We want to sell our own microwave plasma CVD reactor for growing diamond on seeds, to small growers and university labs. I see about 20 a year, with parts and labour under €120,000 each. One run should take at least 18 seeds of 7 × 7 × 0.5 mm and hold them at 800–1200 °C for days at 10–250 mbar, starting from a base pressure below 0.01 mbar. Silicon in the stones kills the sale, so keep its sources away from the plasma. The operator must see the plasma and read the seeds' temperature without touching them.

We already buy the 6 kW, 2.45 GHz units, so use those: a 19-inch, 3U power supply (482.6 × 132.5 mm face), and a magnetron head and isolator with WR340 ports (86.36 × 43.18 mm). Sites give us 380 V three-phase, up to 40 L/min of water at 3 bar and 20–25 °C, compressed air, an extraction duct, and hydrogen, methane, oxygen and nitrogen on 6.35 mm stainless lines.

People load it standing, so the seeds should sit 1.0–1.3 m above the floor. Opening it must be a one-hand job, 60 N at most, with at least 60° of opening if it swings, and it has to stay where you let go. It gets at most 1.65 m along the wall, must roll through a door 1.2 m wide and 2.0 m high, and may weigh 450 kg. Microwave leakage stays under 5 mW/cm² at 50 mm. No microwave power and no fuel gas unless the chamber is shut and pumped down and the extraction is running. It runs overnight with nobody there, so a water leak or a lost flow has to shut it down too.

---

## What the brief turns into

- **Heat.** The head takes 7.2 kV × 1.15 A = 8.3 kW. If all of it reaches the water, 34 L/min warms by 8300 / (0.567 × 4186) = 3.5 K.
- **Atmosphere.** A lid sealed at about Ø335 carries π/4 × 0.335² × 101 kPa = 8.9 kN.
- **Gas.** 400 sccm of hydrogen is 6.8 mbar·L/s. A 16 m³/h pump (4.4 L/s) holds that at about 1.5 mbar at its inlet, which leaves room for a throttle.
- **Wavelength.** 122.4 mm in free space and 173 mm in WR340.

## Where the power enters, and how the chamber opens

| Choice | Option | Verdict |
|---|---|---|
| Power entry | Flat quartz window in the roof | About 15 mm thick at Ø220 for 7 MPa, and it faces the plasma: a source of silicon. On a lid that opens, the waveguide would have to be parted at every loading |
| | **From below, round the stage** | The window is a small ring hidden under the stage |
| Opening | Floor and stage lowered | Fed from below, it would carry the window and the power line with it at every loading |
| | **Hinged lid** | Stage, window and line stay put; lid, walls and stage can be wiped |
| Chamber metal | Stainless steel | Nearly three times the mass to balance, about a tenth of the heat conduction |
| | **Aluminium 6061** | Cheaper to machine, and cools well |
| Tuning | Motorised tuner | Costs more, for a setting that is changed a few times per recipe |
| | **Stubs and short set by hand** | Serves the cost aim |

Feeding from below also sets the cabinet. Base, coaxial line, transition, upright tuner and bend take 510 mm from the deck to the axis of the level waveguide. With the deck at 1115 mm, the line folds in above the vacuum pump and the holder's top comes to 1162 mm. A partition separates the pump, the gas and most of the water on the left from the electrics on the right; the magnetron head's water crosses it, over a drip tray of its own.

## A cavity that puts the ball on the seeds

A plain cylinder passes the TM02 field only above 2 × 5.52 × 122.4 / 2π = 215 mm, so the cavity is Ø220. That is too narrow for TM03, which needs 337 mm. The recess over the plasma is Ø60, under the 94 mm that TM01 needs, so the field dies away below the cap.

Each sight bore is Ø10 and about 64 mm long in the wall. At roughly 3 dB per millimetre, hardly any power gets out there. Five viewports, two side ports for fibres and one tilted pyrometer port serve the operator.

## The window as a clamped ring

The quartz ring is Ø110/82 × 25, between two O-rings and two PTFE pads. Air inside it lifts the stage with π/4 × 0.0955² × 101 kPa = 0.72 kN. A die spring under the transition pulls the hollow copper stem down with (127 − 95) × 97 = 3.1 kN, so 2.4 kN remains on the joint. At the thread's core the stem has about 165 mm², hence 19 MPa.

The stem is also the inner conductor (Ø22 in Ø50: 60 ln(50/22) = 49 Ω) and the stage's water return. One part does three jobs, and in exchange the stage can't move.

## Seeds kept hot on a cold stage

The molybdenum holder stands on three feet over a 0.4 mm hydrogen gap. With 0.37 W/m·K over Ø60, the gap passes 0.37 × 0.00283 / 0.0004 = 2.6 W/K, so 2 to 3 kW holds it 770 to 1150 K above the stage's cover, on which it stands. The Ø52 pocket takes 21 seeds at 8.5 mm pitch.

## A lid that air closes and springs balance

The lid weighs about 28 kg, with its centre some 245 mm from the hinge: 67 N m. Unbalanced, that is 162 N at the handle. Two 560 N springs on a 54.5 mm lever give 61 N m. The rest keeps the lid shut, and greased friction washers add 10 N m so that it stays where it is let go.

No clamps are needed, because the vacuum presses the lid onto its metal stop, O-ring and microwave gasket. The O-ring (5.33 in a 4.2 groove, 21% squeeze) holds the lid up until then, so the hinge floats 1.1 mm on die springs instead of prying it open.

## Tuning in WR340

Three stubs stand 43 mm apart, a quarter of the guide wavelength, and go in by up to 25 mm. A sliding short covers 43 to 130 mm behind the stem, half a guide wavelength. Head and isolator are lined up by their flanges, then shimmed.

## What must be true before power comes on

The lid switch, three guard switches, the building's gas alarm and the stop button lie in both channels of one safety relay. Flow switches, leak floats and the magnetron's cut-out feed it. A second relay releases the generator and the fuel gases and oxygen. It needs a vacuum switch that closes below 400 mbar, when about 5.4 kN already presses on the lid, as well as extraction, wall temperatures and a dark window space. At 400 mbar, though, up to 0.21 × 400 = 84 mbar of oxygen can be left in the chamber, enough for hydrogen to explode. So the controller cuts this relay's feed after every run, as opening the lid also does, and the relay resets only while a contact in the Pirani gauge shows less than 0.01 mbar. That leaves at most 0.21 × 0.01 = 0.002 mbar of oxygen. From then on it holds without that contact, because growth itself runs at up to 250 mbar.

## Pieces at 20 a year

This volume pays for programs and jigs, hardly for tools. Shapes therefore suit bar, plate, tube and sheet.

| Pieces | Material | Process | What it asks of the shape |
|---|---|---|---|
| 36 frame tubes | S235 | sawn, welded, powder-coated | square ends, two outside sizes |
| Six lift-off panels, tray | DC01 | laser, folded | one bend radius |
| Deck | 5052-H32 | laser | flat |
| Base, lid, cap | 6061-T6 | turned, milled | round bodies; waterways open to one side, then covered |
| Stage, stem | OFHC copper | turned, milled, vacuum-brazed | flat or close-fitting joints |
| Holder, stage cover | molybdenum | turned, milled | plain discs |
| Waveguide | 6061-T6 | WR340 tube, brazed flanges | joint faces skimmed after brazing |
| Stubs, doorknob, short | brass C360 | turned, milled | seats for contact fingers, or a smooth nose that slides in them |
| Throttle | 6061-T6 body, 304 plug, PEEK sleeve | turned, milled | plug runs dry |
| Gas lines, manifold | 316L | bent, drilled, electropolished | few welds |
| Drip trays | HDPE | vacuum-formed | 10° draft |
| Screen box | PA12 | sintered | no tool |

Bought: generator, head, isolator, pump, valves, flow controllers, gauges, pyrometer, controls, seals, contact fingers, die and disc springs, castors and feet.

## Order of assembly

1. Weld and coat the frame; fit castors, feet, floors, partition, electrical plate and deck.
2. Fit the base, seals and quartz; lower in the brazed stage.
3. From below, add coaxial tube, transition, spring, nuts and water union.
4. Add tuner, bend, isolator and magnetron; shim the last two.
5. Add the vacuum line, gas box, service panel and risers.
6. Fit the lid and hinge; set the balance, then the friction.
7. Add generator and deck equipment, wire and hose, close the covers.

## Check against the brief

| Target | Verdict |
|---|---|
| 18 seeds | Met: 21 |
| 800–1200 °C for days | To be tested; the gap's estimate fits |
| 10–250 mbar, base below 0.01 mbar | To be tested |
| Little silicon | To be tested; the stage hides the ring, but viewports are quartz too, at the end of narrow bores |
| See plasma, read temperature | View met: five viewports. The pyrometer's 300–1400 °C covers the range at the middle seed; its reading through quartz and plasma is to be calibrated |
| Given 6 kW units and site services | Met on size: 482.6 × 132.5 mm rack face, WR340 and 6.35 mm weld ends. Still to be asked of the buyer: a neutral and 32 A fuses at 380 V, and water with an inhibitor, since aluminium and copper share it |
| 40 L/min at 3 bar | Laid out for 34; flow to be tested |
| Seeds at 1.0–1.3 m | Met: 1162 mm |
| 60 N, one hand | (6 + 10) N m / 0.415 m = 39 N along the handle's path; to be tested |
| 60° opening, stays put | 70° met; holding to be tested |
| 1.65 m along the wall | Met: 1476 mm over the feet; taking the left panel off in the space left over is to be tried |
| Door 1.2 × 2.0 m | Met: 1017 mm deep over guard screws and water nipples, 1609 mm high, hoses off |
| 450 kg | About 350 kg dry, estimated; to be weighed. Four castors carry 150 kg each |
| Leakage | To be surveyed on every machine |
| Interlocks, leak and flow trips | In the circuit; to be proved on every machine. The deck has no tray under the lid's and base's fittings, so a slow leak there may reach no float: the flat deck needs a leak-sensing cable round the base, which isn't in the model yet |
| €120,000 | Not costed. Served by the aluminium chamber, hand tuning, sawn frame and lack of injection moulds |

Trade-offs I accept:
- The plasma changes the cavity's tuning, and only the first runs will show by how much. If the stubs and short can't match it, or the ball leaves the seeds, the height of the lid's roof must change before release.
- The stage height is fixed, since the stage clamps the window. To change the window, someone must undo the union and stem nuts from below.
- The stubs are reached at arm's length through the opening in the front left panel, and the short only with the left panel off, so that side needs room to reach in. With the machine at the right end of the brief's 1.65 m, 1650 − 1300 − 88 = 262 mm stays free beside the cabinet above its feet, enough for an arm and the 20 mm panel. Taking the panel off there is still to be tried, since both its latches must be slid and the far one sits 660 mm behind the cabinet's front. If it can't be done, the panel needs a hatch at the short's knob.
- The vane pump holds oil, so the isolation valve must shut whenever the pump stops. Its spring does that when air or 24 V fails; when the pump alone trips, the controller has to release it, which is still to be proved.

design.py (build123d, millimetres) builds the pieces and their assembly, and ends with product, the parts list, where each made piece names the folder of its shop programs. Its other words: bodies: what moves as one, the first standing still; joins: how the copies of a body hold; joints: a tree, each at 0 in the pose drawn; stops: copies that meet at the end of a range; couples: gears, screws, belts and cables; springs: their two ends; order: each copy with the way it comes from, and how far; show: about six seconds of the product at work; carries: the load of its use; yearly: how many are made in a year; spec: the ratings, loads, sizes and flows of such a product; drives: what moves each axis; tools: tool points with their payload; harnesses: wires and cables with their ends, holds and runs, cut to length. Part 1 of 9:

FILE: design.py
"""Clamshell microwave plasma CVD diamond reactor, 6 kW at 2.45 GHz, fed from below."""
import functools
import itertools
import math

from build123d import *


RIGHT, LEFT, BACK, FRONT, UP, DOWN = (1, 0, 0), (-1, 0, 0), (0, 1, 0), (0, -1, 0), (0, 0, 1), (0, 0, -1)

# ---------------------------------------------------------------- Standards
CLEAR = {3: 3.4, 4: 4.5, 5: 5.5, 6: 6.6, 8: 9, 10: 11}
CAP_HEAD = {3: 5.5, 4: 7, 5: 8.5, 6: 10, 8: 13, 10: 16}
BUTTON_HEAD = {3: 5.7, 4: 7.6, 5: 9.5, 6: 10.5, 8: 14}
M3, M4, M5, M6, M8, M10, M20 = (3, 0.5), (4, 0.7), (5, 0.8), (6, 1), (8, 1.25), (10, 1.5), (20, 2.5)  # diameter, pitch
G18, G14, G12, G1 = (9.73, 0.907), (13.16, 1.337), (20.96, 1.814), (33.25, 2.309)  # pipe threads: major diameter, pitch
KF16, KF25 = (30, 17.2, 20, 16), (40, 26.2, 28, 24)  # ISO 2861 flanges: outside, recess, tube, bore
KF_SEAL_BORE, KF_SEAL_WIDE = {KF16: 18, KF25: 28}, 5.6
KF_RIM, KF_RECESS, KF_WEB, KF_SLOPE, KF_ARM = 3, 2.5, 3.9, math.tan(math.radians(15)), 50
FACE_SEAL, FACE_SEAL_BORE, FACE_SEAL_L, GLAND_L = (14.29, 1.411), 4.6, 15.7, 28  # 1/4 face seal, 9/16-18
GAS_TUBE, GAS_WALL, GAS_BEND = 6.35, 0.9, 16
GUIDE_A, GUIDE_B, GUIDE_WALL = 86.36, 43.18, 2.03  # WR340
FLANGE_A, FLANGE_B, FLANGE_T = 138, 95, 10  # UDR26
FACING = 0.6  # left on flanges and tube ends, and skimmed off both together once they are joined
FLANGE_HOLES = [(u * 38.1, v * 34.1) for u in (-1, 1) for v in (-1, 0, 1)] + [(u * 17, v * 59.5) for u in (-1, 1) for v in (-1, 1)]
RACK_W, RACK_H, RACK_HOLES = 482.6, 132.5, (465, 57.15)  # 19 inch, 3 units
VESA, BUTTON_HOLE, WASHER, PIN_CHAMFER = 75, 22.3, (12, 6.4, 1.6), 0.6
SPRING_DOWEL_WALL, SPRING_DOWEL_CHAMFER, SPRING_DOWEL_SLOT = 0.8, 0.75, 0.48  # ISO 8752, 4 mm
RELIEF, SHAFT_PLAY = 1.6, 0.04  # a thread's relief in pitches; what a running shaft is under its bore
FITTING_THREAD_L, FITTING_H, GROMMET_HOLE, BUSH_HOLE = 5.5, 22, 50, 12
GLAND_THREAD, MAINS_D, SMALL_GLAND, DATA_D = (25, 1.5), 16, (12, 1.5), 5

# ---------------------------------------------------------------- Cabinet
WIDTH, FRAME_Z, FRAME_TOP = 1300, 100, 1110
DEPTH = 800
TUBE, SLIM = 40, 20
TUBE_WALL, BEARER_WALL, POST_CAP_T = 3, 4, 3
BAY_X, SHELF_Z = 790, 825  # left face of the mullion, top of the mid rails
RACK_X0, RACK_X1 = BAY_X + TUBE, WIDTH - SLIM
RACK_X = (RACK_X0 + RACK_X1) / 2
SILL_Z, LINTEL_Z, MID_Z = FRAME_Z + TUBE, FRAME_TOP - TUBE, SHELF_Z - TUBE
REAR_Y = DEPTH - TUBE
SERVICE_X, HEAD_Z = 400, 545  # left face of the service mullion, top of the magnetron's bearers
INNER_RAIL_X, INNER_RAIL_Z = RACK_X1 - SLIM, (HEAD_Z, 260)
DECK_T, DECK_INSET = 5, (15, 4)
DECK_Z = FRAME_TOP + DECK_T
SHEET, FLOOR_T, PLATE_T = 1.5, 2, 3
FLOOR_Z = SILL_Z + FLOOR_T
PANEL_DEPTH, PANEL_GAP, PANEL_TOP_GAP, PANEL_TILT, PANEL_PIN_H = 20, 2, 3, 16, 14
INNER_Y = PANEL_DEPTH + 4
PIN_BACK, LATCH_DROP, LATCH_TRAVEL = 10, 56, 10  # pins behind the face; latch centre under the lintel
LATCH_FACE, LATCH_BODY = (26, 42), (22, 38, 9.5)
LOCKED = ("Right panel", "Rear right panel")  # they open on the mains, so their latches take a key
KEEPER, KEEPER_LAP, PAWL_PLAY, PAWL = (20, 34), 20, 0.7, (14, 4, 6)  # pawl: width, thickness, catch
STOP_W, STOP_T, STOP_END = 15, 3, 35
# Panel: middle of the opening's sill, outward way, opening's width and height, latches from the middle
PANELS = {
    "Front left panel": (((SLIM + BAY_X) / 2, 0, SILL_Z), FRONT, BAY_X - SLIM, LINTEL_Z - SILL_Z, 324),
    "Front right panel": ((RACK_X, 0, SILL_Z), FRONT, RACK_X1 - RACK_X0, MID_Z - SILL_Z, 110),
    "Left panel": ((0, DEPTH / 2, SILL_Z), LEFT, REAR_Y - TUBE, LINTEL_Z - SILL_Z, 260),
    "Right panel": ((WIDTH, DEPTH / 2, SILL_Z), RIGHT, REAR_Y - TUBE, MID_Z - SILL_Z, 260),
    "Rear left panel": (((SLIM + SERVICE_X) / 2, DEPTH, SILL_Z), BACK, SERVICE_X - SLIM, LINTEL_Z - SILL_Z, 110),
    "Rear right panel": ((RACK_X, DEPTH, SILL_Z), BACK, RACK_X1 - RACK_X0, MID_Z - SILL_Z, 110),
}
WINDOW_AT, WINDOW, WINDOW_R = (484, 720), (176, 343), 40
NAME_PLATE_AT, NAME_PLATE = (722, 968), (47, 15)
BUTTON_X, STOP_Z, START_Z, SHROUD_T, LEGEND_T = 884, 735, 666, 1.5, 1
FOOT_OUT, FOOT_Y, FOOT_D, FOOT_H, FOOT_STUD = 32, 45, 112, 210, 20
BRACKET_Z, BRACKET_T, BRACKET_BOSS, BRACKET_HOLES = 88, 10, 32, (50, 16)  # the screws are tapped through both walls of the tubes, and tightened to 6 Nm
BRACKET, BRACKET_RIB, BRACKET_SLOPE = (60, 80, SILL_Z - BRACKET_Z), 6, 40
CASTOR_AT, CASTOR_PLATE, CASTOR_HOLES, CASTOR_WHEEL, CASTOR_TRAIL = (105, 82), (77, 67, 2.5), (61.5, 51.5), 75, 30
CASTOR_TURNS = (-60, 90, 70, 90)
CASTOR_PAD = (140, 90, 8)

# ---------------------------------------------------------------- Rack bay
RACK_Z, RACK_FACE_T = 890, 3
RACK_BODY = (440, 126, 520)
GUARD, GUARD_OFF, GUARD_HOLES = (452, 130, 5), 40, (418, 91)
GUARD_WINDOWS = [(-103, -4, 153, 77), (26, -4, 52, 51), (158, -4, 66, 66)]  # middle, width, height
KNOB_AT, SWITCH_AT = GUARD_WINDOWS[1][:2], GUARD_WINDOWS[2][:2]
KEY_X, KEY_LIP = -43, 1
GENERATOR_KEYS = {"Generator key": ((15, 15, 3), [(KEY_X, -28, 0), (KEY_X, -1, 0)]), "Generator lamp": ((15, 6, 2), [(KEY_X, 22, 0), (190, -36, 0)])}
SLIDE_Y, SLIDE_Z, SLIDE_L, SLIDE_T, SLIDE_TRAVEL, SPACER_T = 110, 985, 500, 10, 350, 20
SLIDE_FIXED_HOLES, SLIDE_TRAY_HOLES = (37, 261, 453), (70, 230, 420)
TRAY_X0, TRAY_X1, TRAY_Z = RACK_X0 + SLIDE_T, RACK_X1 - SPACER_T - SLIDE_T, 996
RACK_COVER_Y, RACK_COVER_Z = 400, SLIDE_Z - TUBE / 2 - SHEET  # two screwed covers shut in the generator's plugs and the main switch's wires

# ---------------------------------------------------------------- Chamber; heights from the deck, angles from +x
CX, CY = 289, 340
BASE_R, BASE_H = 218, 20
BASE_BODY_R, BASE_DROP, BASE_BOLT_R = 172, 35, 195
# The cavity rings in its TM021 mode at 2.45 GHz: the field peaks on the seeds, and outside the ball over them is nowhere more than half as strong
CAVITY_R, CAVITY_FLOOR, CAVITY_ROOF = 110, -10, 100
DOME_R, DOME_TOP_R, DOME_H = 30, 16, 125  # too narrow for the wave, so that the field dies away under the cap
LID_R, SKIRT_R, SKIRT_H, LID_H, BOSS_H = 192.5, 212, 34, 118, 128
CHIMNEY_R, CAP_BOLT_R = 65, 82
NECK_R, CAP_R, CAP_UNDER, CAP_H, STEP_R, STEP_H, CROWN_R, CROWN_H = 90, 99, 132, 153, 71, 167, 53, 183
CROWN_BOLT_R, CROWN_PORT_R, CROWN_PORTS = 58, 34, (330, 270, 160, 90)
LID_SEAL, WINDOW_SEAL, CAP_SEAL, CROWN_SEAL = (330, 5.33), (92, 3.53), (136, 3.53), (97, 3)  # O-rings of 70 Shore A
RF_GASKET = (227, 3)  # an open spiral of stainless ribbon
PORT_SEAL, CONNECTOR_SEAL, STEM_SEAL, SHAFT_SEAL = (13, 2), (6, 2), (16, 1.5), (16, 2.5)
GAS_SEAL = (10.5, LID_SEAL[1])  # of the lid seal's cord, so that both close together
SQUEEZE, GROOVE_WIDE = 0.79, 1.25  # groove depth and width in cords
LID_CHANNEL, LID_CHANNEL_DEEP, LID_PORTS = (152, 170), 14, (75, 105)
BASE_CHANNEL, PLENUM, UNDER_DEEP, COVER_T, LEDGE, WELD_GAP = (153, 165), (95, 142), 16, 6, 1.5, 0.15
BASE_PORTS, BASE_PORT_H = (-13, 13), 10
PUMP_R, PUMP_HOLE_R, GAS_R, GAS_H, JET_R, JET_FEED_R = 126, 100, 186, 109, 45, 43
PUMP_HOLE, GAS_HOLE, GAS_CROSS_HOLE, JET_D, WATER_HOLE, WATER_CROSS_HOLE, GAS_RING = 6, 3, 4, 1.5, 7, 6, (3, 6)
BASE_SPOT_D, PORT_SPOT_D, CAP_POCKET_DEEP = 17, 32, 22
CONNECTOR_THREAD, CONNECTOR_THREAD_L, CONNECTOR_HEX, CONNECTOR_STEP = (14, 1), 10, (16, 3), 20
SENSOR_R, SENSOR_ANGLE, SENSOR_THREAD, SENSOR_GAP = 190, 260, (12, 1), 0.3  # the lid switch sees a steel screw head under the front of the lid
PROBE_H, BASE_PROBE_ANGLE, CAP_PROBE, WINDOW_PROBE_R = 10, 27, (85, 45), 56  # thermocouples in the base, the cap and under the window
ARC_AT, ARC_HEAD, ARC_GUIDE_D = (37, 150), (10, 16), 4  # a light guide looks into the dark room inside the quartz ring
VENT_ANGLES, VENT_DEEP = (45, 225), 0.8  # V grooves that pump out the land inside the lid seal, and the RF gasket's groove
UPPER_PORT_H, LOWER_PORT_H, PORT_FACE_R = 92, 48, 190
VIEWPORTS = [(270, UPPER_PORT_H), (270, LOWER_PORT_H), (338, UPPER_PORT_H), (338, LOWER_PORT_H), (180, LOWER_PORT_H)]
SIDE_PORTS = [(0, UPPER_PORT_H), (180, UPPER_PORT_H)]
PORT_THREAD, PORT_THREAD_L, DISC, PAD_T, SIGHT_D = (24, 1.5), 8, (20, 6), 0.5, 10
PORT_DEEP, DISC_SEAT_D, PORT_GLAND_D = PORT_THREAD_L + PAD_T + DISC[1], DISC[0] + 0.4, PORT_SEAL[0] + 2 * PORT_SEAL[1] + 0.2
NUT_BORE, NUT_FLATS_AT, SIDE_PORT_FLATS_AT, FIBRE_BORE, PYRO_FLATS_AT, PYRO_THREAD_L = 14, 5, 14, (4, 22), 16, 12
PYRO_TILT, PYRO_SEAT, PYRO_SPOT_D, PYRO_TUBE_L, PYRO_L = 30, 128, 25, 40, 66
PYRO_AIM, PYRO_SIGHT_L = 2, 72  # it looks at the middle seed
HANDLE, HANDLE_Y, HANDLE_HOLES = (128, 13, 35), -170, 108
QUARTZ = (110, 82, 25)  # it stands in a node of the field
STAGE_R, STAGE_BOTTOM_T, STAGE_TOP_T, BAFFLE_R, STAGE_WATER_R, WATERWAY_DEEP = 94, 10, 12, 68, 80, 3
BAFFLE_SEATS = (1, 3)  # how deep the baffle lies in the bottom and in the top
STAGE_UNDER = CAVITY_FLOOR + QUARTZ[2] + 2 * PAD_T
STAGE_H = STAGE_UNDER + STAGE_BOTTOM_T + STAGE_TOP_T
STAGE_COVER, HOLDER, HOLDER_POCKET, SEED = (111, 3), (60, 8), (52, 0.5), (7, 0.5)
HOLDER_H, HOLDER_GAP = STAGE_H + STAGE_COVER[1] - 2, 0.4  # the hydrogen in the gap passes 2.6 W/K: 800 to 1200 C with 2 to 3.2 kW from the plasma
HOLDER_RIM, HOLDER_FOOT = 1.5, 2  # depth and width of its three feet
SEED_H = HOLDER_H + HOLDER[1]
STEM_D, STEM_BORE, STEM_PITCH, STEM_END_Z, FEED_D, FEED_OUT = 22, 14, 1.5, 764, 10, 30
UNION, UNION_THREAD_L, UNION_ON, UNION_ROOM, UNION_SIDE_AT, UNION_SIDE_HOLE, STEM_THREAD_L = (40, 67), 14, 23, 41, 34, 9, 62
STEM_NOSE, STEM_GROOVE, STEM_GROOVE_AT = (19, 11), (16.6, 2), 2.5  # a piston seal, squeezed 20% wherever the union is locked on its thread
SEAL_LEAD_IN = 20  # degrees, at the mouth of the seal's bore (ISO 3601-2)
DIE_SPRING, SEAT_T, STEM_NUT_H, STEM_NUT_FLATS = (48, 26.2, 95), 4, 10, 32  # 127 free at 97 N/mm: 3.1 kN on the window

# ---------------------------------------------------------------- Hinge
HINGE_Y, HINGE_Z, LID_OPEN, SHAFT_D = CY + 245, DECK_Z + 45, 70, 16
ARM_X, ARM_T, ARM_PAD_Y, ARM_PAD_T, ARM_PAD_W, ARM_PAD_H, ARM_SCREW_H = 62, 20, 178, 18, 32, 39, (69, 93)
ARM_HEEL_H, BLOCK_X, BLOCK_T, BLOCK_BOLTS, BLOCK_L, BLOCK_TOP, BLOCK_GUIDE_D = ARM_PAD_H + 1, 73, 24, 52, 76, 19, 6.2
# Die springs carry the hinge so high that the lid lies level on its O-ring; the vacuum draws both down. The blocks' screws set that height, and thread locker keeps it.
HINGE_LIFT, BLOCK_GAP, LIFT_POCKET_D, LIFT_SPRING = 1.1, 0.7, 17, (15.5, 8.5, 25)  # each gives 405 N up and 440 N down, and carries 345
# A lock nut sets each stack of disc springs: 1.65 of travel puts 1.65 kN on each greased washer, for 10 N m of friction in all
BRAKE_WASHER, BRAKE_FLATS, BRAKE_DISC, BRAKE_DISC_H, BRAKE_DISCS = (34, 2), 13, (31.5, 16.3, 1.25), 1.6, 3
BRAKE_CAP, BRAKE_CUP, BRAKE_STUD_L, BRAKE_NUT = (24, 7), (16.2, 3.5), 20, (16, 8.4, 11.4)  # the cap is hollow, and never meets the shaft's shoulder
BRAKE_STACK = BRAKE_WASHER[1] + BRAKE_DISCS * BRAKE_DISC_H
SHAFT_L = 2 * round(BLOCK_X + BLOCK_T + BRAKE_STACK + 1)  # between its shoulders
TAIL_L, TAIL_ANGLE, SPRING_PIN_D, HOOK_GROOVE = 80, 50, 12, (10, 5)
TAIL = (TAIL_L * math.cos(math.radians(TAIL_ANGLE)), TAIL_L * math.sin(math.radians(TAIL_ANGLE)))
SPRING_X, SPRING_OD, SPRING_WIRE, ANCHOR, HANGER_X, HANGER_T = 24, 36, 4.5, (HINGE_Y + 65, 956.5), 48, 6  # ANCHOR: the middle of the lower hooks
SPRING_WAY = Vector(0, HINGE_Y + TAIL[0] - ANCHOR[0], HINGE_Z + TAIL[1] - ANCHOR[1])
HOOK_PAST, HOOK_R = (HOOK_GROOVE[0] + SPRING_WIRE) / 2, (SPRING_OD - SPRING_WIRE) / 2
EYE, EYE_BOLT_L, ANCHOR_BAR, ANCHOR_BAR_Z = (18, 8, 9), 70, (30, 10), 895  # two nuts set each eye bolt by 15 either way, which is 14% of the spring's force
EYE_Z = ANCHOR[1] - math.sqrt((HOOK_R - SPRING_WIRE / 2) ** 2 - (EYE[2] / 2) ** 2) - EYE[1] / 2
SPRING_L, SPRING_FREE, SPRING_COILS = SPRING_WAY.length + HOOK_PAST + HOOK_R, 180, 26  # set to 560 N each, they leave 5 N m to keep the 28 kg lid shut, and balance it within 6 N m
SPRING_HOLE, TAIL_HOLE = (92, 76), (154, 54)  # in the deck, for the springs and the arms' tails
REST_X, REST_D, REST_H, BUFFER_Z, BUFFER = CX + 127, 25, 243, DECK_Z + 228, (20, 32)
BUFFER_Y = HINGE_Y + BUFFER[1] - BUFFER[0] / 2 + (DECK_Z + LID_H - HINGE_Z + BUFFER[0] / 2 - (BUFFER_Z - HINGE_Z) * math.cos(math.radians(LID_OPEN))) / math.sin(math.radians(LID_OPEN))
REST_FLAT, REST_TAP_PAST, REST_PAD = 10, 5, (108, 70, 10)
REST_Y = BUFFER_Y + REST_FLAT

# ---------------------------------------------------------------- Microwave line
COAX_BORE, COAX_OD, COAX_L, COAX_FLANGE, COAX_BOLT_R = 50, 60, 80, (92, 10), 38
TRANSITION_X0, TRANSITION_H, TRANSITION_COVER_T, END_WALL = -252, 62, 14, 15  # from the chamber's axis
TRANSITION_TOP = DECK_Z - BASE_DROP - COAX_L - TRANSITION_COVER_T
TRANSITION_Z = TRANSITION_TOP - TRANSITION_H
COVER_SCREWS = [(x, y) for x in range(-240, 139, 63) for y in (-55, 55)]
DOORKNOB, DOORKNOB_R, DOORKNOB_BOLT_R, DOORKNOB_SPIGOT, CHANNEL_R, CORNER_STEP = (70, 20), 18, 30, 32, 6.5, 22
# The short's face runs from 43 to 130 behind the stem, half a guide wavelength; at 103 the doorknob matches the coaxial line, with a standing wave ratio of 1.3
SHORT_X, SHORT_TRAVEL, PLUNGER_L, SHORT_THREAD, SHORT_JOURNAL = -103, (-60, 27), 104, (12, 1.75), 10
PLUNGER_NUT_L, PLUNGER_BORE, PLUNGER_PLUG, PLUNGER_WINDOW, PLUNGER_WINDOWS = 24, 13, (16, 3), (26, 72), 48
SHORT_STOP_Y, SHORT_STOP_SUNK = -38, 7  # by the side wall, where the field is weak: it keeps the plunger on its screw
SHORT_GAP, SHORT_CONTACT, SHORT_CONTACT_AT = 0.5, (80, 8, 2), (5.5, PLUNGER_L - 8)  # finger strips carry the broad walls' current, and the plunger
STEM_CONTACT, STUB_CONTACT, CONTACT_PRESS = (26, STEM_D, 8), (22, 18, 8), 0.08  # rings of fingers: outside, inside, length
SHORT_Z, SHORT_COLLAR = TRANSITION_TOP - GUIDE_B / 2, TRANSITION_X0 - SHORT_X + SHORT_TRAVEL[1] + PLUNGER_L
SHORT_TIP, SHORT_KNOB = SHORT_COLLAR - PLUNGER_L + PLUNGER_PLUG[1] + 2, (40, 26, 12, 16)  # knob: diameter, height, hub, depth of the bore
TUNER_X, TUNER_Z, BEND_LEG = 391, 685, 80
BEND_MIDDLE, BEND_TURN = 46, 45  # two mitres about a quarter guide wavelength apart, whose reflections cancel
GUIDE_Z, BEND_STRAIGHT = TUNER_Z - BEND_LEG, BEND_LEG - BEND_MIDDLE * math.cos(math.radians(BEND_TURN))
STUB_Z, STUB_PITCH, STUB_THREAD, STUB_IN, STUB_MOST = 793, 43, (20, 1.5), 10, 25
STUB_BAR, STUB_NUT, STUB_HEAD = (146, 40, 45), (34, 10), (32, 20)
STUB_L = round(STUB_MOST + GUIDE_WALL + STUB_BAR[2] + STUB_NUT[1], 2)
STUB_PILLAR_L, STUB_PILLARS, STUB_STOP = STUB_MOST + STUB_NUT[1] + STUB_HEAD[1], 134, (22, 5)
STUB_FACE_X = TUNER_X + GUIDE_B / 2 + GUIDE_WALL
STUB_NOSE = STUB_MOST + STUB_CONTACT[2] + 1  # plain, where it slides in its contact ring
ISOLATOR_X, ISOLATOR_L, STRAIGHT_L = TUNER_X + BEND_LEG, 180, 220
MAGNETRON_X = ISOLATOR_X + ISOLATOR_L + STRAIGHT_L
MAGNETRON, MAGNETRON_FEET = (280, 220, 220), (200, 260)
LOAD_END = 290  # the water load's end behind the guide
# Isolator and head are lined up by their flanges; then shims are peeled to fill the gaps over the bearers, and the screws float 3 mm each way in their holes
SHIM, FLOAT_HOLE, LARGE_WASHER = (30, 5), 12, (22, 6.4, 2)
UNIT_Z, ISOLATOR_SCREWS, HEAD_FOOT_T = HEAD_Z + SHIM[1], 50, 4
COUPLER_FACE_AT, COUPLER_FACE, COUPLER_SCREWS, DETECTOR_AT = (-31, -255, 0), (70, 50), (56, 36), (-78, -240, -45)  # on the isolator, from its middle

# ---------------------------------------------------------------- Vacuum line
PUMP_Y = CY + PUMP_R
FORELINE_X = CX - 2 * KF_ARM - KF_WEB
PUMP, PUMP_INLET, PUMP_OUTLET, PUMP_FEET, MOUNT_H = (520, 175, 280), -187, -125, (260, 122), 20
PUMP_X, PUMP_Z = FORELINE_X - PUMP_INLET, FLOOR_Z + MOUNT_H
PUMP_TOP = PUMP_Z + PUMP[2]
BELLOWS_L, EXHAUST_BELLOWS_L = 250, 100
THROTTLE_L, THROTTLE_BLOCK, THROTTLE_SHAFT_D, THROTTLE_HEAD_D, ADAPTER_L, ADAPTER_SCREWS = 90, (64, 44, 42), 16, 24, 30, 52
THROTTLE_PORT, THROTTLE_WEB, SHAFT_GLAND, SLEEVE_D, SLEEVE_DEEP, SLEEVE_PRESS = 8, 28, 3.2, 20, 38, 0.04
HOME_PIN_L, HOME_PIN_AT, HOME_POCKET = 12, (5.5, 4.5), 21  # the plug is homed, at a low current, with this pin against the end of its pocket in the adapter
METERING_DEEP, METERING_ANGLES = 0.9, (30, 210)  # 400 sccm of hydrogen stand at 300 mbar with the plug turned 5 degrees, and at 20 mbar with 18
MOTOR, GEARBOX_L, MOTOR_HOLES, MOTOR_SHAFT, MOTOR_PILOT = (42.3, 90), 50, 31, (8, 20), 25  # NEMA 17, geared 20:1: a sixteenth of a step moves the pressure by 0.4% at most
THROTTLE_Z = PUMP_TOP + BELLOWS_L + 2 * KF_WEB + THROTTLE_L / 2
VALVE_Z, VALVE_LIFT = THROTTLE_Z + THROTTLE_L / 2 + KF_WEB + KF_ARM, 10
CROSS_Z, CROSS_ARM, VACUUM_SWITCH_L = VALVE_Z + 2 * KF_ARM + KF_WEB, 40, 76
STUB_FACE_Z = CROSS_Z + KF_ARM + KF_WEB
OUTLET_X, EXHAUST_LOW_Z = PUMP_X + PUMP_OUTLET, PUMP_TOP + KF_WEB + KF_ARM
EXHAUST_START_Y = PUMP_Y + KF_ARM + EXHAUST_BELLOWS_L + 2 * KF_WEB
EXHAUST_JOINT_Z, WELD_STUB_L = 835, 20
# The exhaust pipe on the deck
EXHAUST_X, EXHAUST_Y, EXHAUST_Z, EXHAUST_END_X = 756, 718, 1157, 1135
EXHAUST_D, EXHAUST_WALL, EXHAUST_BEND, COLLAR_SCREWS, COLLAR_T, NOZZLE = 25, 1.5, 38, 60, 6, (16, 13, 26)

# ---------------------------------------------------------------- Gas, water and air
GAS_X = [541 + 36 * k for k in range(5)]
RISER_Y, RISER_TOPS, BRANCH_Z, RISER_CLAMP_Z, TEE, BRANCH_D = DEPTH + 89, (1565, 1606, 1590), 1493, 1030, 12, 4
RISER_OFF, TEE_WEB, GAS_NUT, BEAD_HEAD = 60, 6, (19.05, 8.6), (12.7, 3.2)
HATCH, HATCH_UP, HATCH_COVER, HATCH_SLOT, HATCH_SCREWS = (180, 54), 14, (196, 92), 8, (108, 78)  # a spanner reaches the risers' nuts through it
GAS_BOX_X, GAS_BOX_Y, GAS_BOX_Z, GAS_BOX_H, GAS_BOX_T = (460, 716), 447, 860, 206, 2
GAS_BEARER_Y, GAS_COVER_LIP, GAS_HANGER_X = 570, 24, 690  # the box hangs in its cover, which is screwed up to the frame
RISER_PINCH = 0.15  # the strap presses the risers so far into their saddle before it seats
GAS_DOOR_H = LINTEL_Z - GAS_COVER_LIP - GAS_BOX_Z - 0.5
DRAUGHT_AT, DRAUGHT_SWITCH, DRAUGHT_SCREWS = (590, 985), (56, 30), 70
GAS_PLATE, GAS_PLATE_SCREWS = (190, 322, 12), (108, 220)
GAS_VALVE_H, AIR_FITTING_H, AIR_BRANCH = 72, 16, (-14, 0, 8)
MFC_L, MFC_AXIS, MFC_HOLES, GAS_VALVE_L, GAS_VALVE_AXIS, GAS_VALVE_HOLES, COUPLER_L = 124, 12.7, (69, 18), 57, 11.2, 18, 18
GAS_MANIFOLD, GAS_GALLERY_L = (176, 20, 22), 164
MFC_Z = GAS_BOX_Z + GAS_BOX_T + GAS_PLATE[2]
GAS_Z, MANIFOLD_Y = MFC_Z + MFC_AXIS, GAS_BOX_Y + 26
GAS_VALVE_Y = MANIFOLD_Y + GAS_MANIFOLD[1] / 2 + GLAND_L + GAS_VALVE_L / 2
MFC_Y = GAS_VALVE_Y + GAS_VALVE_L / 2 + COUPLER_L + MFC_L / 2
INLET_VALVE_Y, GAS_LINE_JOG = 2 * MFC_Y - GAS_VALVE_Y, 44  # each line has a valve ahead of its controller and one behind it
GAS_PLATE_Y, CONNECTOR_L = GAS_BOX_Y + 8 + GAS_PLATE[1] / 2, 62
SPIGOT_AT, SPIGOT = (496, 985), (50, 1.5, 43)
SERVICE_PLATE = (SERVICE_X + 5, RACK_X0 - 5, FRAME_Z + 5, FRAME_TOP - 5)
WATER_X, WATER_Z, WATER_BAR, WATER_PORTS, WATER_SCREWS = 610, (230, 350), (260, 45), (-105, -50, 50, 105), (155, 28)
WATER_GALLERY, FLOW_SWITCH_L = (18, 248), 70
DRIP_PAN, DRIP_CORNER, DRIP_H, DRIP_T, DRIP_CREST, DRIP_RIM, DRIP_DRAFT = (280, 150), 20, 20, 2, 9, 26, 10  # along the middle of the rim
DRIP_FLANGE, DRIP_SCREWS = (332, 184), 316
# Under the manifolds, the pump's oil box, the magnetron's fittings and the stage's union
DRIP_TRAYS = [((WATER_X, 705), RIGHT), ((118, PUMP_Y), BACK), ((1000, 480), RIGHT), ((378, 294), RIGHT)]
LEAK_SWITCHES, LEAK_REACH, LEAK_SCREWS = [((1188, 480), RIGHT), ((670, 591), FRONT), ((566, 294), RIGHT)], 86, [(3, y, 3) for y in (-12, 12)]  # one in each water tray
WATER_VALVE_L, WATER_VALVE_COIL, CHECK_VALVE_L, WATER_VALVE_FLATS, VALVE_GLAND_AT = 110, (85, 0, 62), 70, 41, (765, 260)
FAN_AT, FAN, FAN_HOLES, FAN_GUARD_T = (540, 690), (120, 38), 105, 4
PILOT_AT, REGULATOR_AT, PILOT_X = (690, 600), (520, 560), [17 * k - 42.5 for k in range(6)]

# ---------------------------------------------------------------- Electrics
PLATE_Y, PLATE_Z, PLATE_FLANGE = 600, (155, 780), 40
RAIL_X, RAIL_Z, RAIL_L, RAIL_H, CLAW = 1020, (720, 527, 358), 360, 7.5, 5.5
DUCT_Z, DUCT, UPRIGHT_DUCT_AT, UPRIGHT_DUCT_L = (617, 425, 292), (40, 60), (1226, 510), 480
RISER_DUCT_Y, RISER_DUCT_Z, DUCT_PITCH, DUCT_SLOT = 645, (HEAD_Z - TUBE, SHELF_Z), 20, 8
LEVEL_DUCTS = ("Upper duct", "Middle duct", "Lower duct")
LAMPS, PILOT_COILS = ["GREEN", "AMBER", "RED"], [f"VALVE_{k}" for k in range(1, 7)]
TERMINALS = {
    "buttons": ["LID_1", "STOP_1", "LID_2", "STOP_2", "SENSOR_24V", "START"], "lid": ["SENSOR_24V", "LID_2", "0V", "LID_1"], "pilots": [*PILOT_COILS, "0V"],
    "vacuum": ["VACUUM_1", "EVACUATED_1", "VACUUM_2", "EVACUATED_2"], "extraction": ["ARMED", "EXTRACTED"], "limit": ["EXTRACTED", "COOL"],
    "arc": ["SENSOR_24V", "COOL", "0V", "DARK"], "water": ["DRY_OK", "0V"],
    "tower": ["0V", *LAMPS], "fan": ["FAN", "0V"],
    "Pirani": ["PIRANI_24V", "PIRANI_0V", "PIRANI_PRESSURE", "PIRANI_COMMON", "MIRROR_2", "AT_BASE"], "pump": ["U", "V", "W"],
}
EARTHS, TERMINAL_W, TERMINAL_COUNT = ("pump", "frame", "supply", "chiller", "generator", "power supply", "rear plate"), 6.2, sum(map(len, TERMINALS.values()))
TERMINAL_X = -161
# Rail device: rail, width, height, depth, height of the front, depth of the shoulders, clamps a side, middles from the rail's middle
RAIL_DEVICES = {
    "Generator breaker": (0, 53.4, 85, 68, 45, 44, 3, [-145]),
    "Pump breaker": (0, 53.4, 85, 68, 45, 44, 3, [-91.6]),
    "Control breaker": (0, 35.6, 85, 68, 45, 44, 2, [-47.1]),
    "Contactor": (0, 45, 85, 97, 51, 67.9, 3, [2, 49, 96]),
    "Power supply": (0, 40, 125, 113, 110, 100, 4, [145]),
    "Controller": (1, 110, 100, 70, 50, 48, 20, [-108]),
    "Analogue module": (1, 45, 100, 70, 50, 48, 14, [-30.5, 14.5, 59.5]),
    "Safety relay": (1, 22.5, 100, 115, 80, 95, 5, [94, 116.5]),
    "Stepper driver": (1, 30, 100, 80, 50, 52, 6, [145]),
    "Terminal": (2, TERMINAL_W, 47.7, 42, 33.4, 31.5, 1, [TERMINAL_W * k + TERMINAL_X for k in range(TERMINAL_COUNT)]),
    "Earth terminal": (2, TERMINAL_W, 47.7, 42, 33.4, 31.5, 1, [TERMINAL_W * (TERMINAL_COUNT + k) + TERMINAL_X for k in range(len(EARTHS))]),
}
CLAMP_DEPTH, OUTER_DEPTH, OUTER_CLAMPS = 26, 52, 4
BUSBAR_POLES, BUSBAR_PITCH, BUSBAR_H, BUSBAR_REACH, BUSBAR_TERMINALS = 8, 17.8, 18, 22, {"tap": -8, "feed": 44.5}  # on the three breakers
BOARD_AT, BOARD, BOARD_OFF, BOARD_CORNER, BOARD_HOLE = (1135, 198), (190, 70, 1.6), 10, 3, 3.2
BOARD_HOLES = [(x, y, 0) for x in (-90, 0, 90) for y in (-30, 30)]
HEADER_X = {"J1": -34, "J2": 74, "J3": 55, "J4": 36, "J5": 17, "J6": -68, "J7": -79.5}
WATER_LOOPS = ("STAGE", "HEAD", "LID", "BASE")
INTERLOCKS = (*[f"{loop}_FLOW" for loop in WATER_LOOPS], "CUT_OUT", "DRY")
BOARD_PINS = {
    "J1": ["+24V", "0V", "CHAIN", *[f"{name}_OK" for name in INTERLOCKS], *[f"{loop}_TEMP" for loop in WATER_LOOPS]],
    **{f"J{k}": ["+24F", f"{loop}_TEMP", "0V", f"{loop}_FLOW"] for k, loop in enumerate(WATER_LOOPS, 2)},
    "J6": ["+24F", "CUT_OUT"], "J7": ["+24F", "DRY"],
}
MAINS_X, MAINS_Z, MAINS_BLOCK, MAINS_SCREWS, POLE_PITCH = (890, 980), 228, (76, 28, 36), 66, 10
MAINS_GLANDS = [(x, PLATE_Y + FLOOR_T + MAINS_BLOCK[2] / 2) for x in MAINS_X]
SUPPLY_COVER, SUPPLY_COVER_OFF, SUPPLY_COVER_SCREWS = (108, 70, 5), 40, 90  # over the block that stays live when the main switch is off
REAR_PLATE, ISOLATOR_SWITCH_AT, MAIN_SWITCH_BOX = (RACK_X0, RACK_X1, MID_Z + 5, FRAME_TOP - 5), (1180, 1000), (80, 100, 70)
GENERATOR_SOCKETS, SOCKET_L = {"filament": (10, 16), "high voltage": (70, 20), "mains": (125, 44), "control": (185, 16)}, 14  # from the middle, diameter
HV_THREAD, HV_WELL, HV_BOOT = (20, 1), (13, 70), (22, 36)  # the plug's insulator fills a well, for 70 mm of creepage
HEAD_GLANDS = {name: (x, MAGNETRON[1] / 2, z) for name, x, z in (("cut-out", 125, 200), ("high voltage", 100, 160), ("filament", 40, 160))}
SHELF_GROMMETS = {"mains": (1180, 715), "busbar": (1076, 715), "screen": (1010, 715), "junction": (1245, 660),
                  **{name: (RACK_X + GENERATOR_SOCKETS[name][0], 556) for name in ("high voltage", "filament", "control")}}
PARTITION_GROMMETS, GAS_BOX_GROMMET = [(636, DUCT_Z[1]), (636, DUCT_Z[2]), (540, 700), (350, 182)], (MFC_Y - 76, 1005)
GUARDED = {"Rear right panel": (-170, MID_Z), "Right panel": (0, INNER_RAIL_Z[0] - TUBE), "Front right panel": (170, MID_Z)}  # from the panel's middle, underside of the rail
GUARD_SWITCH, GUARD_SWITCH_BACK, GUARD_SWITCH_SCREWS = (36, 13, 26), 29, 22
GUARD_PAD_T = 6  # plastic pads keep switch and magnet off the steel, in line and 2 apart
EARTH_STUD_AT, EARTH_COLLAR, EARTH_ROOT, TIE_MOUNT = (RACK_X0, 700, INNER_RAIL_Z[0] - TUBE / 2), 6, 5, (19, 4.5)
BOND_Z, BOND_IN, BOND_CORNER, DECK_BOND_Y, HEAD_BOND = SILL_Z + 45, 32, 90, 720, (125, -MAGNETRON[1] / 2, 60)

# ---------------------------------------------------------------- On the deck
TOWER_AT, TOWER_D, TOWER_BODY_H, TOWER_SEGMENT, TOWER_BOLT_R = (255, 752), 38, 263, 46, 23
POST_AT, POST, POST_H, POST_SCREWS, READOUT_SPACER_T = (686, 475), 50, 163, 30, 16
POST_CORNER, POST_BORE, POST_WAY_D = 1, 16, 8  # the bores take the readout's cables
READOUT = (62, 38, 60)
HOSE_D, HOSE_CLAMP, HOSE_CLAMP_Z, HOSE_PITCH, HOSE_SLIT = 8, (30, 44, 20), (1271, 1139), 24, 1
WALL_CLAMP_Y = (482, 432)  # on the partition
SOCKET_BOX, THERMO_SOCKET, THERMO_SOCKET_Z = (16, 36, 70), (16, 42, 9), 1208
DECK_GROMMETS = [(752, 512), (996, 592)]
JUNCTION_AT, JUNCTION, JUNCTION_LID = (845, 280), (100, 60, 34), 6
JUNCTION_FLOOR, JUNCTION_ENTRY, JUNCTION_CLAMPS = 10, 20, (-20, 0, 19)
POLE_AT, POLE_D, POLE_H, POLE_FOOT, POLE_BOLT_R, PIVOT_D = (1060, 640), 35, 77, (90, 8), 34, 14
SCREEN_ARM_L, SCREEN_ARM_ANGLE, SCREEN_ARM_H, SCREEN_ARM_RISE, FRICTION_T = 138, 210, 25, 12, 1
SCREEN_ARM_Z = DECK_Z + POLE_H + FRICTION_T
KNUCKLE_AT = (POLE_AT[0] + SCREEN_ARM_L * math.cos(math.radians(SCREEN_ARM_ANGLE)), POLE_AT[1] + SCREEN_ARM_L * math.sin(math.radians(SCREEN_ARM_ANGLE)))
KNUCKLE_Z, KNUCKLE_D, TONGUE_T = SCREEN_ARM_Z + SCREEN_ARM_RISE + SCREEN_ARM_H + FRICTION_T, 28, 12
SCREEN_Z, SCREEN_BOX, SCREEN_FACE_T, SCREEN_SCREWS = 1376, (282, 238, 81), 4, (254, 200)
TILT_REACH, TILT_PLATE_T = 36, 5
TOUCH_BODY, SCREEN_CABLE_AT = (182, 142, 36), (56, -60)
BEZEL, GLASS, BEZEL_SCREWS, BEZEL_LAMPS = (212, 162, 6), (178, 105), (196, 120), [(98, -28 - 9 * k, 0) for k in range(3)]
GLASS_LAP, GLASS_ROOM = 2, 1.5  # behind the bezel's lip
SCREEN_SWING, SCREEN_PAN, SCREEN_TILT = (-15, 60), (-15, 45), (-5, 15)
PIVOT_EYES, PIVOT_CAP_T, STOP_PIN, STOP_PIN_R = (SCREEN_ARM_H, SCREEN_ARM_H, TONGUE_T), 5, (4, 16), 10.5
FRICTION_D, PIVOT_DISC, PIVOT_DISC_H = 30, (28, 14.2, 1), 1.3  # DIN 2093 B 28: 1 kN, and 4 N m of friction on greased washers
PIVOT_CAP_Z = FRICTION_T + PIVOT_DISC_H
STOP_ARC_DEEP, TONGUE_L, CHEEK_X, CHEEK_SCREWS = 4, 24, TONGUE_T + FRICTION_T, 16


# ================================================================ Places
def at(point, way=UP, across=None):
    """A place whose z runs along way and whose x runs across; on an upright face y is up."""
    way = Vector(way).normalized()
    if across is None:
        across = RIGHT if abs(way.Z) > 0.99 else Vector(UP).cross(way)
    return Plane(origin=point, x_dir=across, z_dir=way).location


def polar(r, angle, z=0):
    return (r * math.cos(math.radians(angle)), r * math.sin(math.radians(angle)), z)


def circle_of(r, n, start=0, z=0):
    return [polar(r, start + 360 * k / n, z) for k in range(n)]


def corners(size, z=0):
    return [(u * size[0] / 2, v * size[1] / 2, z) for u in (-1, 1) for v in (-1, 1)]


def pair(apart, z=0):
    return [(-apart / 2, 0, z), (apart / 2, 0, z)]


def on(places, points, way=UP):
    """The same points on each of the places."""
    return [place * at(point, way) for place in (places if isinstance(places, list) else [places]) for point in points]


def way_of(place, local=UP):
    return tuple(round(v, 6) + 0 for v in (place * Pos(local)).position - place.position)


def point_of(place, local=(0, 0, 0)):
    return tuple(round(v, 4) + 0 for v in (place * Pos(local)).position)


def core(thread):
    """The tapping drill."""
    return round(thread[0] - thread[1] + 0.01, 1)


def gland_depth(seal):
    return round(SQUEEZE * seal[1] * 20) / 20


def seated(seal, *faces):
    """Places of O-rings in the glands under these faces."""
    return [face * Pos(0, 0, -gland_depth(seal) / 2) for face in faces]


def along_y(x, wide, top):
    return (x, x + wide, TUBE, REAR_Y, top - TUBE, top)


def along_x(x0, x1, y, top):
    return (x0, x1, y, y + TUBE, top - TUBE, top)


def middle(box):
    return tuple((box[k] + box[k + 1]) / 2 for k in (0, 2, 4))


POST_TOP = FRAME_TOP - POST_CAP_T
DECK_BEARER_X = [CX - 225, CX + 225]
# Frame tubes, each copy as x0, x1, y0, y1, z0, z1
MEMBERS = {
    "Corner post": [(x, x + SLIM, y, y + TUBE, FRAME_Z, POST_TOP) for x, y in ((0, 0), (0, REAR_Y), (RACK_X1, REAR_Y))],
    "Rack post": [(RACK_X1, WIDTH, 0, TUBE, FRAME_Z, POST_TOP)],
    "Front bottom rail": [along_x(SLIM, RACK_X1, 0, SILL_Z)],
    "Rear bottom rail": [along_x(SLIM, RACK_X1, REAR_Y, SILL_Z)],
    "Front top rail": [along_x(SLIM, RACK_X1, 0, FRAME_TOP)],
    "Rear top rail": [along_x(SLIM, RACK_X1, REAR_Y, FRAME_TOP)],
    "Front mullion": [(BAY_X, RACK_X0, 0, TUBE, SILL_Z, LINTEL_Z)],
    "Rear mullion": [(x, x + TUBE, REAR_Y, DEPTH, SILL_Z, LINTEL_Z) for x in (SERVICE_X, BAY_X)],
    "Front mid rail": [along_x(RACK_X0, RACK_X1, 0, SHELF_Z)],
    "Rear mid rail": [along_x(RACK_X0, RACK_X1, REAR_Y, SHELF_Z)],
    "Side bottom rail": [along_y(x, SLIM, SILL_Z) for x in (0, RACK_X1)],
    "Left top rail": [along_y(0, SLIM, FRAME_TOP)],
    "Right top rail": [along_y(RACK_X1, SLIM, FRAME_TOP)],
    "Right mid rail": [along_y(RACK_X1, SLIM, SHELF_Z)],
    "Right inner rail": [(INNER_RAIL_X, RACK_X1, INNER_Y, DEPTH - INNER_Y, z - TUBE, z) for z in INNER_RAIL_Z],
    "Slide rail": [along_y(RACK_X0 - SLIM, SLIM, SLIDE_Z + TUBE / 2)],
    "Right slide rail": [along_y(RACK_X1, SLIM, SLIDE_Z + TUBE / 2)],
    "Bay bottom rail": [along_y(BAY_X, TUBE, SILL_Z)],
    "Bay inner rail": [along_y(BAY_X, TUBE, z) for z in INNER_RAIL_Z],
    "Bay mid rail": [along_y(BAY_X, TUBE, SHELF_Z)],
    "Bay top rail": [along_y(BAY_X, TUBE, FRAME_TOP)],
    "Pump bearer": [along_y(PUMP_X + x - TUBE / 2, TUBE, SILL_Z) for x, _, _ in pair(PUMP_FEET[0])],
    "Deck bearer": [along_y(x - TUBE / 2, TUBE, FRAME_TOP) for x in reversed(DECK_BEARER_X)],
    "Hinge bearer": [along_x(DECK_BEARER_X[0] + TUBE / 2, DECK_BEARER_X[1] - TUBE / 2, HINGE_Y - TUBE / 2, FRAME_TOP)],
    "Gas box bearer": [along_x(DECK_BEARER_X[1] + TUBE / 2, BAY_X, GAS_BEARER_Y - TUBE / 2, FRAME_TOP)],
    "Magnetron bearer": [along_x(RACK_X0, INNER_RAIL_X, CY + y - TUBE / 2, HEAD_Z) for y, _, _ in pair(MAGNETRON_FEET[1])],
    "Isolator bearer": [along_x(ISOLATOR_X + 40, BAY_X, CY - TUBE / 2, HEAD_Z)],
}

CHAMBER = at((CX, CY, DECK_Z))
HINGE = at((CX, HINGE_Y, HINGE_Z))
BRAKES = [HINGE * at((way[0] * (BLOCK_X + BLOCK_T), 0, 0), way) for way in (LEFT, RIGHT)]
TRANSITION = at((CX, CY, TRANSITION_Z))
RACK = at((RACK_X, 0, RACK_Z), FRONT)
SILLS = {name: at(sill, way) for name, (sill, way, *_) in PANELS.items()}
LATCHES = [SILLS[name] * Pos(side * x, high - LATCH_DROP, 0) for name, (_, _, _, high, x) in PANELS.items() for side in (-1, 1)]
KEEPERS = on(LATCHES, [(0, LATCH_DROP - KEEPER[1], -PANEL_DEPTH - STOP_T)])
LATCH_KINDS = ["Key latch" if name in LOCKED else "Latch" for name in PANELS for _ in (-1, 1)]
BRACKETS = [at((x, y, BRACKET_Z), UP, way) for x, way in ((0, LEFT), (WIDTH, RIGHT)) for y in (FOOT_Y, DEPTH - FOOT_Y)]
CASTORS = [at((x, y, FRAME_Z)) for x in (CASTOR_AT[0], WIDTH - CASTOR_AT[0]) for y in (CASTOR_AT[1], DEPTH - CASTOR_AT[1])]
FORKS = [place * Rot(0, 0, turn) for place, turn in zip(CASTORS, CASTOR_TURNS)]
SLIDES = [at((RACK_X0, SLIDE_Y, SLIDE_Z), RIGHT, BACK), at((RACK_X1 - SPACER_T, SLIDE_Y, SLIDE_Z), LEFT, BACK)]
STOP_BUTTON, START_BUTTON = at((BUTTON_X, -SHROUD_T, STOP_Z), FRONT), at((BUTTON_X, -LEGEND_T, START_Z), FRONT)
WALL_PORTS = [at(polar(PORT_FACE_R, angle, high), polar(1, angle)) for angle, high in VIEWPORTS + SIDE_PORTS]
PYRO_PORT = Pos(PYRO_AIM, 0, SEED_H) * Rot(0, PYRO_TILT, 0) * Pos(0, 0, PYRO_SEAT)
PORTS = [CHAMBER * port for port in WALL_PORTS + [PYRO_PORT]]
JET_WAYS = circle_of(1, 8, 22.5)
BASE_WATER = [at(polar(BASE_R - 1, angle, BASE_PORT_H), polar(1, angle)) for angle in BASE_PORTS]
PROBES = [at(polar(BASE_R - 1, BASE_PROBE_ANGLE, BASE_PORT_H), polar(1, BASE_PROBE_ANGLE)), at(polar(*CAP_PROBE, CAP_H)), at((WINDOW_PROBE_R, 0, -BASE_DROP), DOWN)]
# Waveguide flanges: the joint face is z = 0 and the tube runs along +z
FLANGES = [
    at((TUNER_X, CY, TRANSITION_Z), DOWN), at((TUNER_X, CY, TUNER_Z)),
    at((TUNER_X, CY, TUNER_Z), DOWN), at((ISOLATOR_X, CY, GUIDE_Z), LEFT, UP),
    at((ISOLATOR_X + ISOLATOR_L, CY, GUIDE_Z), RIGHT, UP), at((MAGNETRON_X, CY, GUIDE_Z), LEFT, UP),
]
STUB_HEIGHTS = [STUB_Z + k * STUB_PITCH for k in (-1, 0, 1)]
TUNER = at((STUB_FACE_X, CY, STUB_Z), RIGHT, UP)
SHORT = at((CX + TRANSITION_X0, CY, SHORT_Z), LEFT)
PLUNGER = at((CX + SHORT_X, CY, SHORT_Z), LEFT)
ISOLATOR = at((ISOLATOR_X + ISOLATOR_L / 2, CY, GUIDE_Z))
HEAD = at((MAGNETRON_X + 14 + MAGNETRON[0] / 2, CY, UNIT_Z))
HEAD_WATER, LOAD_WATER = [(x, MAGNETRON[1] / 2, 150) for x in (-90, -40)], [(x, LOAD_END, 0) for x in (-20, 20)]
UNION_TOP = at((CX, CY, STEM_END_Z + UNION_ON))
UNION_WATER = [at((0, 0, -UNION[1]), DOWN), at((-UNION[0] / 2, 0, -UNION_SIDE_AT), LEFT)]
THROTTLE = at((FORELINE_X, PUMP_Y, THROTTLE_Z))
ADAPTER = THROTTLE * at((0, THROTTLE_BLOCK[1] / 2, 0), BACK)
STEPPER = THROTTLE * at((0, THROTTLE_BLOCK[1] / 2 + ADAPTER_L, 0), FRONT)

# KF joints: the middle of the centring ring; x points to the clamp's wing nut
KF25_JOINTS = [
    at((CX, PUMP_Y, STUB_FACE_Z - KF_WEB / 2), UP, BACK),
    at((CX, PUMP_Y, VALVE_Z + KF_ARM + KF_WEB / 2), UP, BACK),
    at((CX - KF_ARM - KF_WEB / 2, PUMP_Y, VALVE_Z), RIGHT, BACK),
    at((FORELINE_X, PUMP_Y, VALVE_Z - KF_ARM - KF_WEB / 2), UP, LEFT),
    at((FORELINE_X, PUMP_Y, PUMP_TOP + BELLOWS_L + 1.5 * KF_WEB), UP, LEFT),
    at((FORELINE_X, PUMP_Y, PUMP_TOP + KF_WEB / 2), UP, LEFT),
    at((OUTLET_X, PUMP_Y, PUMP_TOP + KF_WEB / 2), UP, RIGHT),
    at((OUTLET_X, PUMP_Y + KF_ARM + KF_WEB / 2, EXHAUST_LOW_Z), BACK, UP),
    at((OUTLET_X, EXHAUST_START_Y - KF_WEB / 2, EXHAUST_LOW_Z), BACK, UP),
    at((EXHAUST_X, EXHAUST_Y, EXHAUST_JOINT_Z), UP, LEFT),
    at((EXHAUST_END_X + KF_WEB / 2, EXHAUST_Y, EXHAUST_Z), RIGHT, BACK),
]
GAUGE_TEE = at((CX - 2 * CROSS_ARM - KF_WEB, PUMP_Y, CROSS_Z))
KF16_JOINTS = [fitting * at(Vector(way) * (CROSS_ARM + KF_WEB / 2), way, DOWN if way == BACK else BACK)
               for fitting, ways in ((at((CX, PUMP_Y, CROSS_Z)), (RIGHT, LEFT)), (GAUGE_TEE, (LEFT, BACK))) for way in ways]
MFCS = [at((x, MFC_Y, MFC_Z), UP, FRONT) for x in GAS_X]
GAS_VALVES = [at((x, y, GAS_Z - GAS_VALVE_AXIS), UP, FRONT) for y in (GAS_VALVE_Y, INLET_VALVE_Y) for x in GAS_X]
GAS_BOX = at((sum(GAS_BOX_X) / 2, (GAS_BOX_Y + DEPTH) / 2, GAS_BOX_Z), DOWN)
GAS_BOX_SIZE = (GAS_BOX_X[1] - GAS_BOX_X[0], DEPTH - GAS_BOX_Y)
GAS_HATCH = at((GAS_X[2], DEPTH, GAS_Z + HATCH_UP), BACK)
INLET_Y, GAS_OUTLET_X = INLET_VALVE_Y + GAS_VALVE_L / 2, GAS_X[2] - GAS_MANIFOLD[0] / 2 - GLAND_L
GAS_OUTLET, RISER_START_Y = at((GAS_OUTLET_X, MANIFOLD_Y, GAS_Z), LEFT), INLET_Y + GLAND_L
RISER_OUT, RISER_TAIL, BRANCH_H, BRANCH_LOOP = RISER_Y - RISER_START_Y, 40, BRANCH_Z - GAS_Z, 46
EXHAUST_RUN, EXHAUST_REACH, GAS_LINE_REACH = EXHAUST_Y - EXHAUST_START_Y - WELD_STUB_L, EXHAUST_X - OUTLET_X, CX - GAS_OUTLET_X + GLAND_L


def route(*moves):
    """The corners of a pipe's centre line, from its start."""
    return [tuple(sum(move[k] for move in moves[:n]) for k in range(3)) for n in range(len(moves) + 1)]


EXHAUST_PIPES = {
    "Exhaust riser": route((0, EXHAUST_RUN, 0), (EXHAUST_REACH, 0, 0), (0, 0, EXHAUST_JOINT_Z - KF_WEB / 2 - WELD_STUB_L - EXHAUST_LOW_Z)),
    "Exhaust pipe": route((0, 0, EXHAUST_Z - EXHAUST_JOINT_Z - KF_WEB / 2 - WELD_STUB_L), (EXHAUST_END_X - WELD_STUB_L - EXHAUST_X, 0, 0)),
}
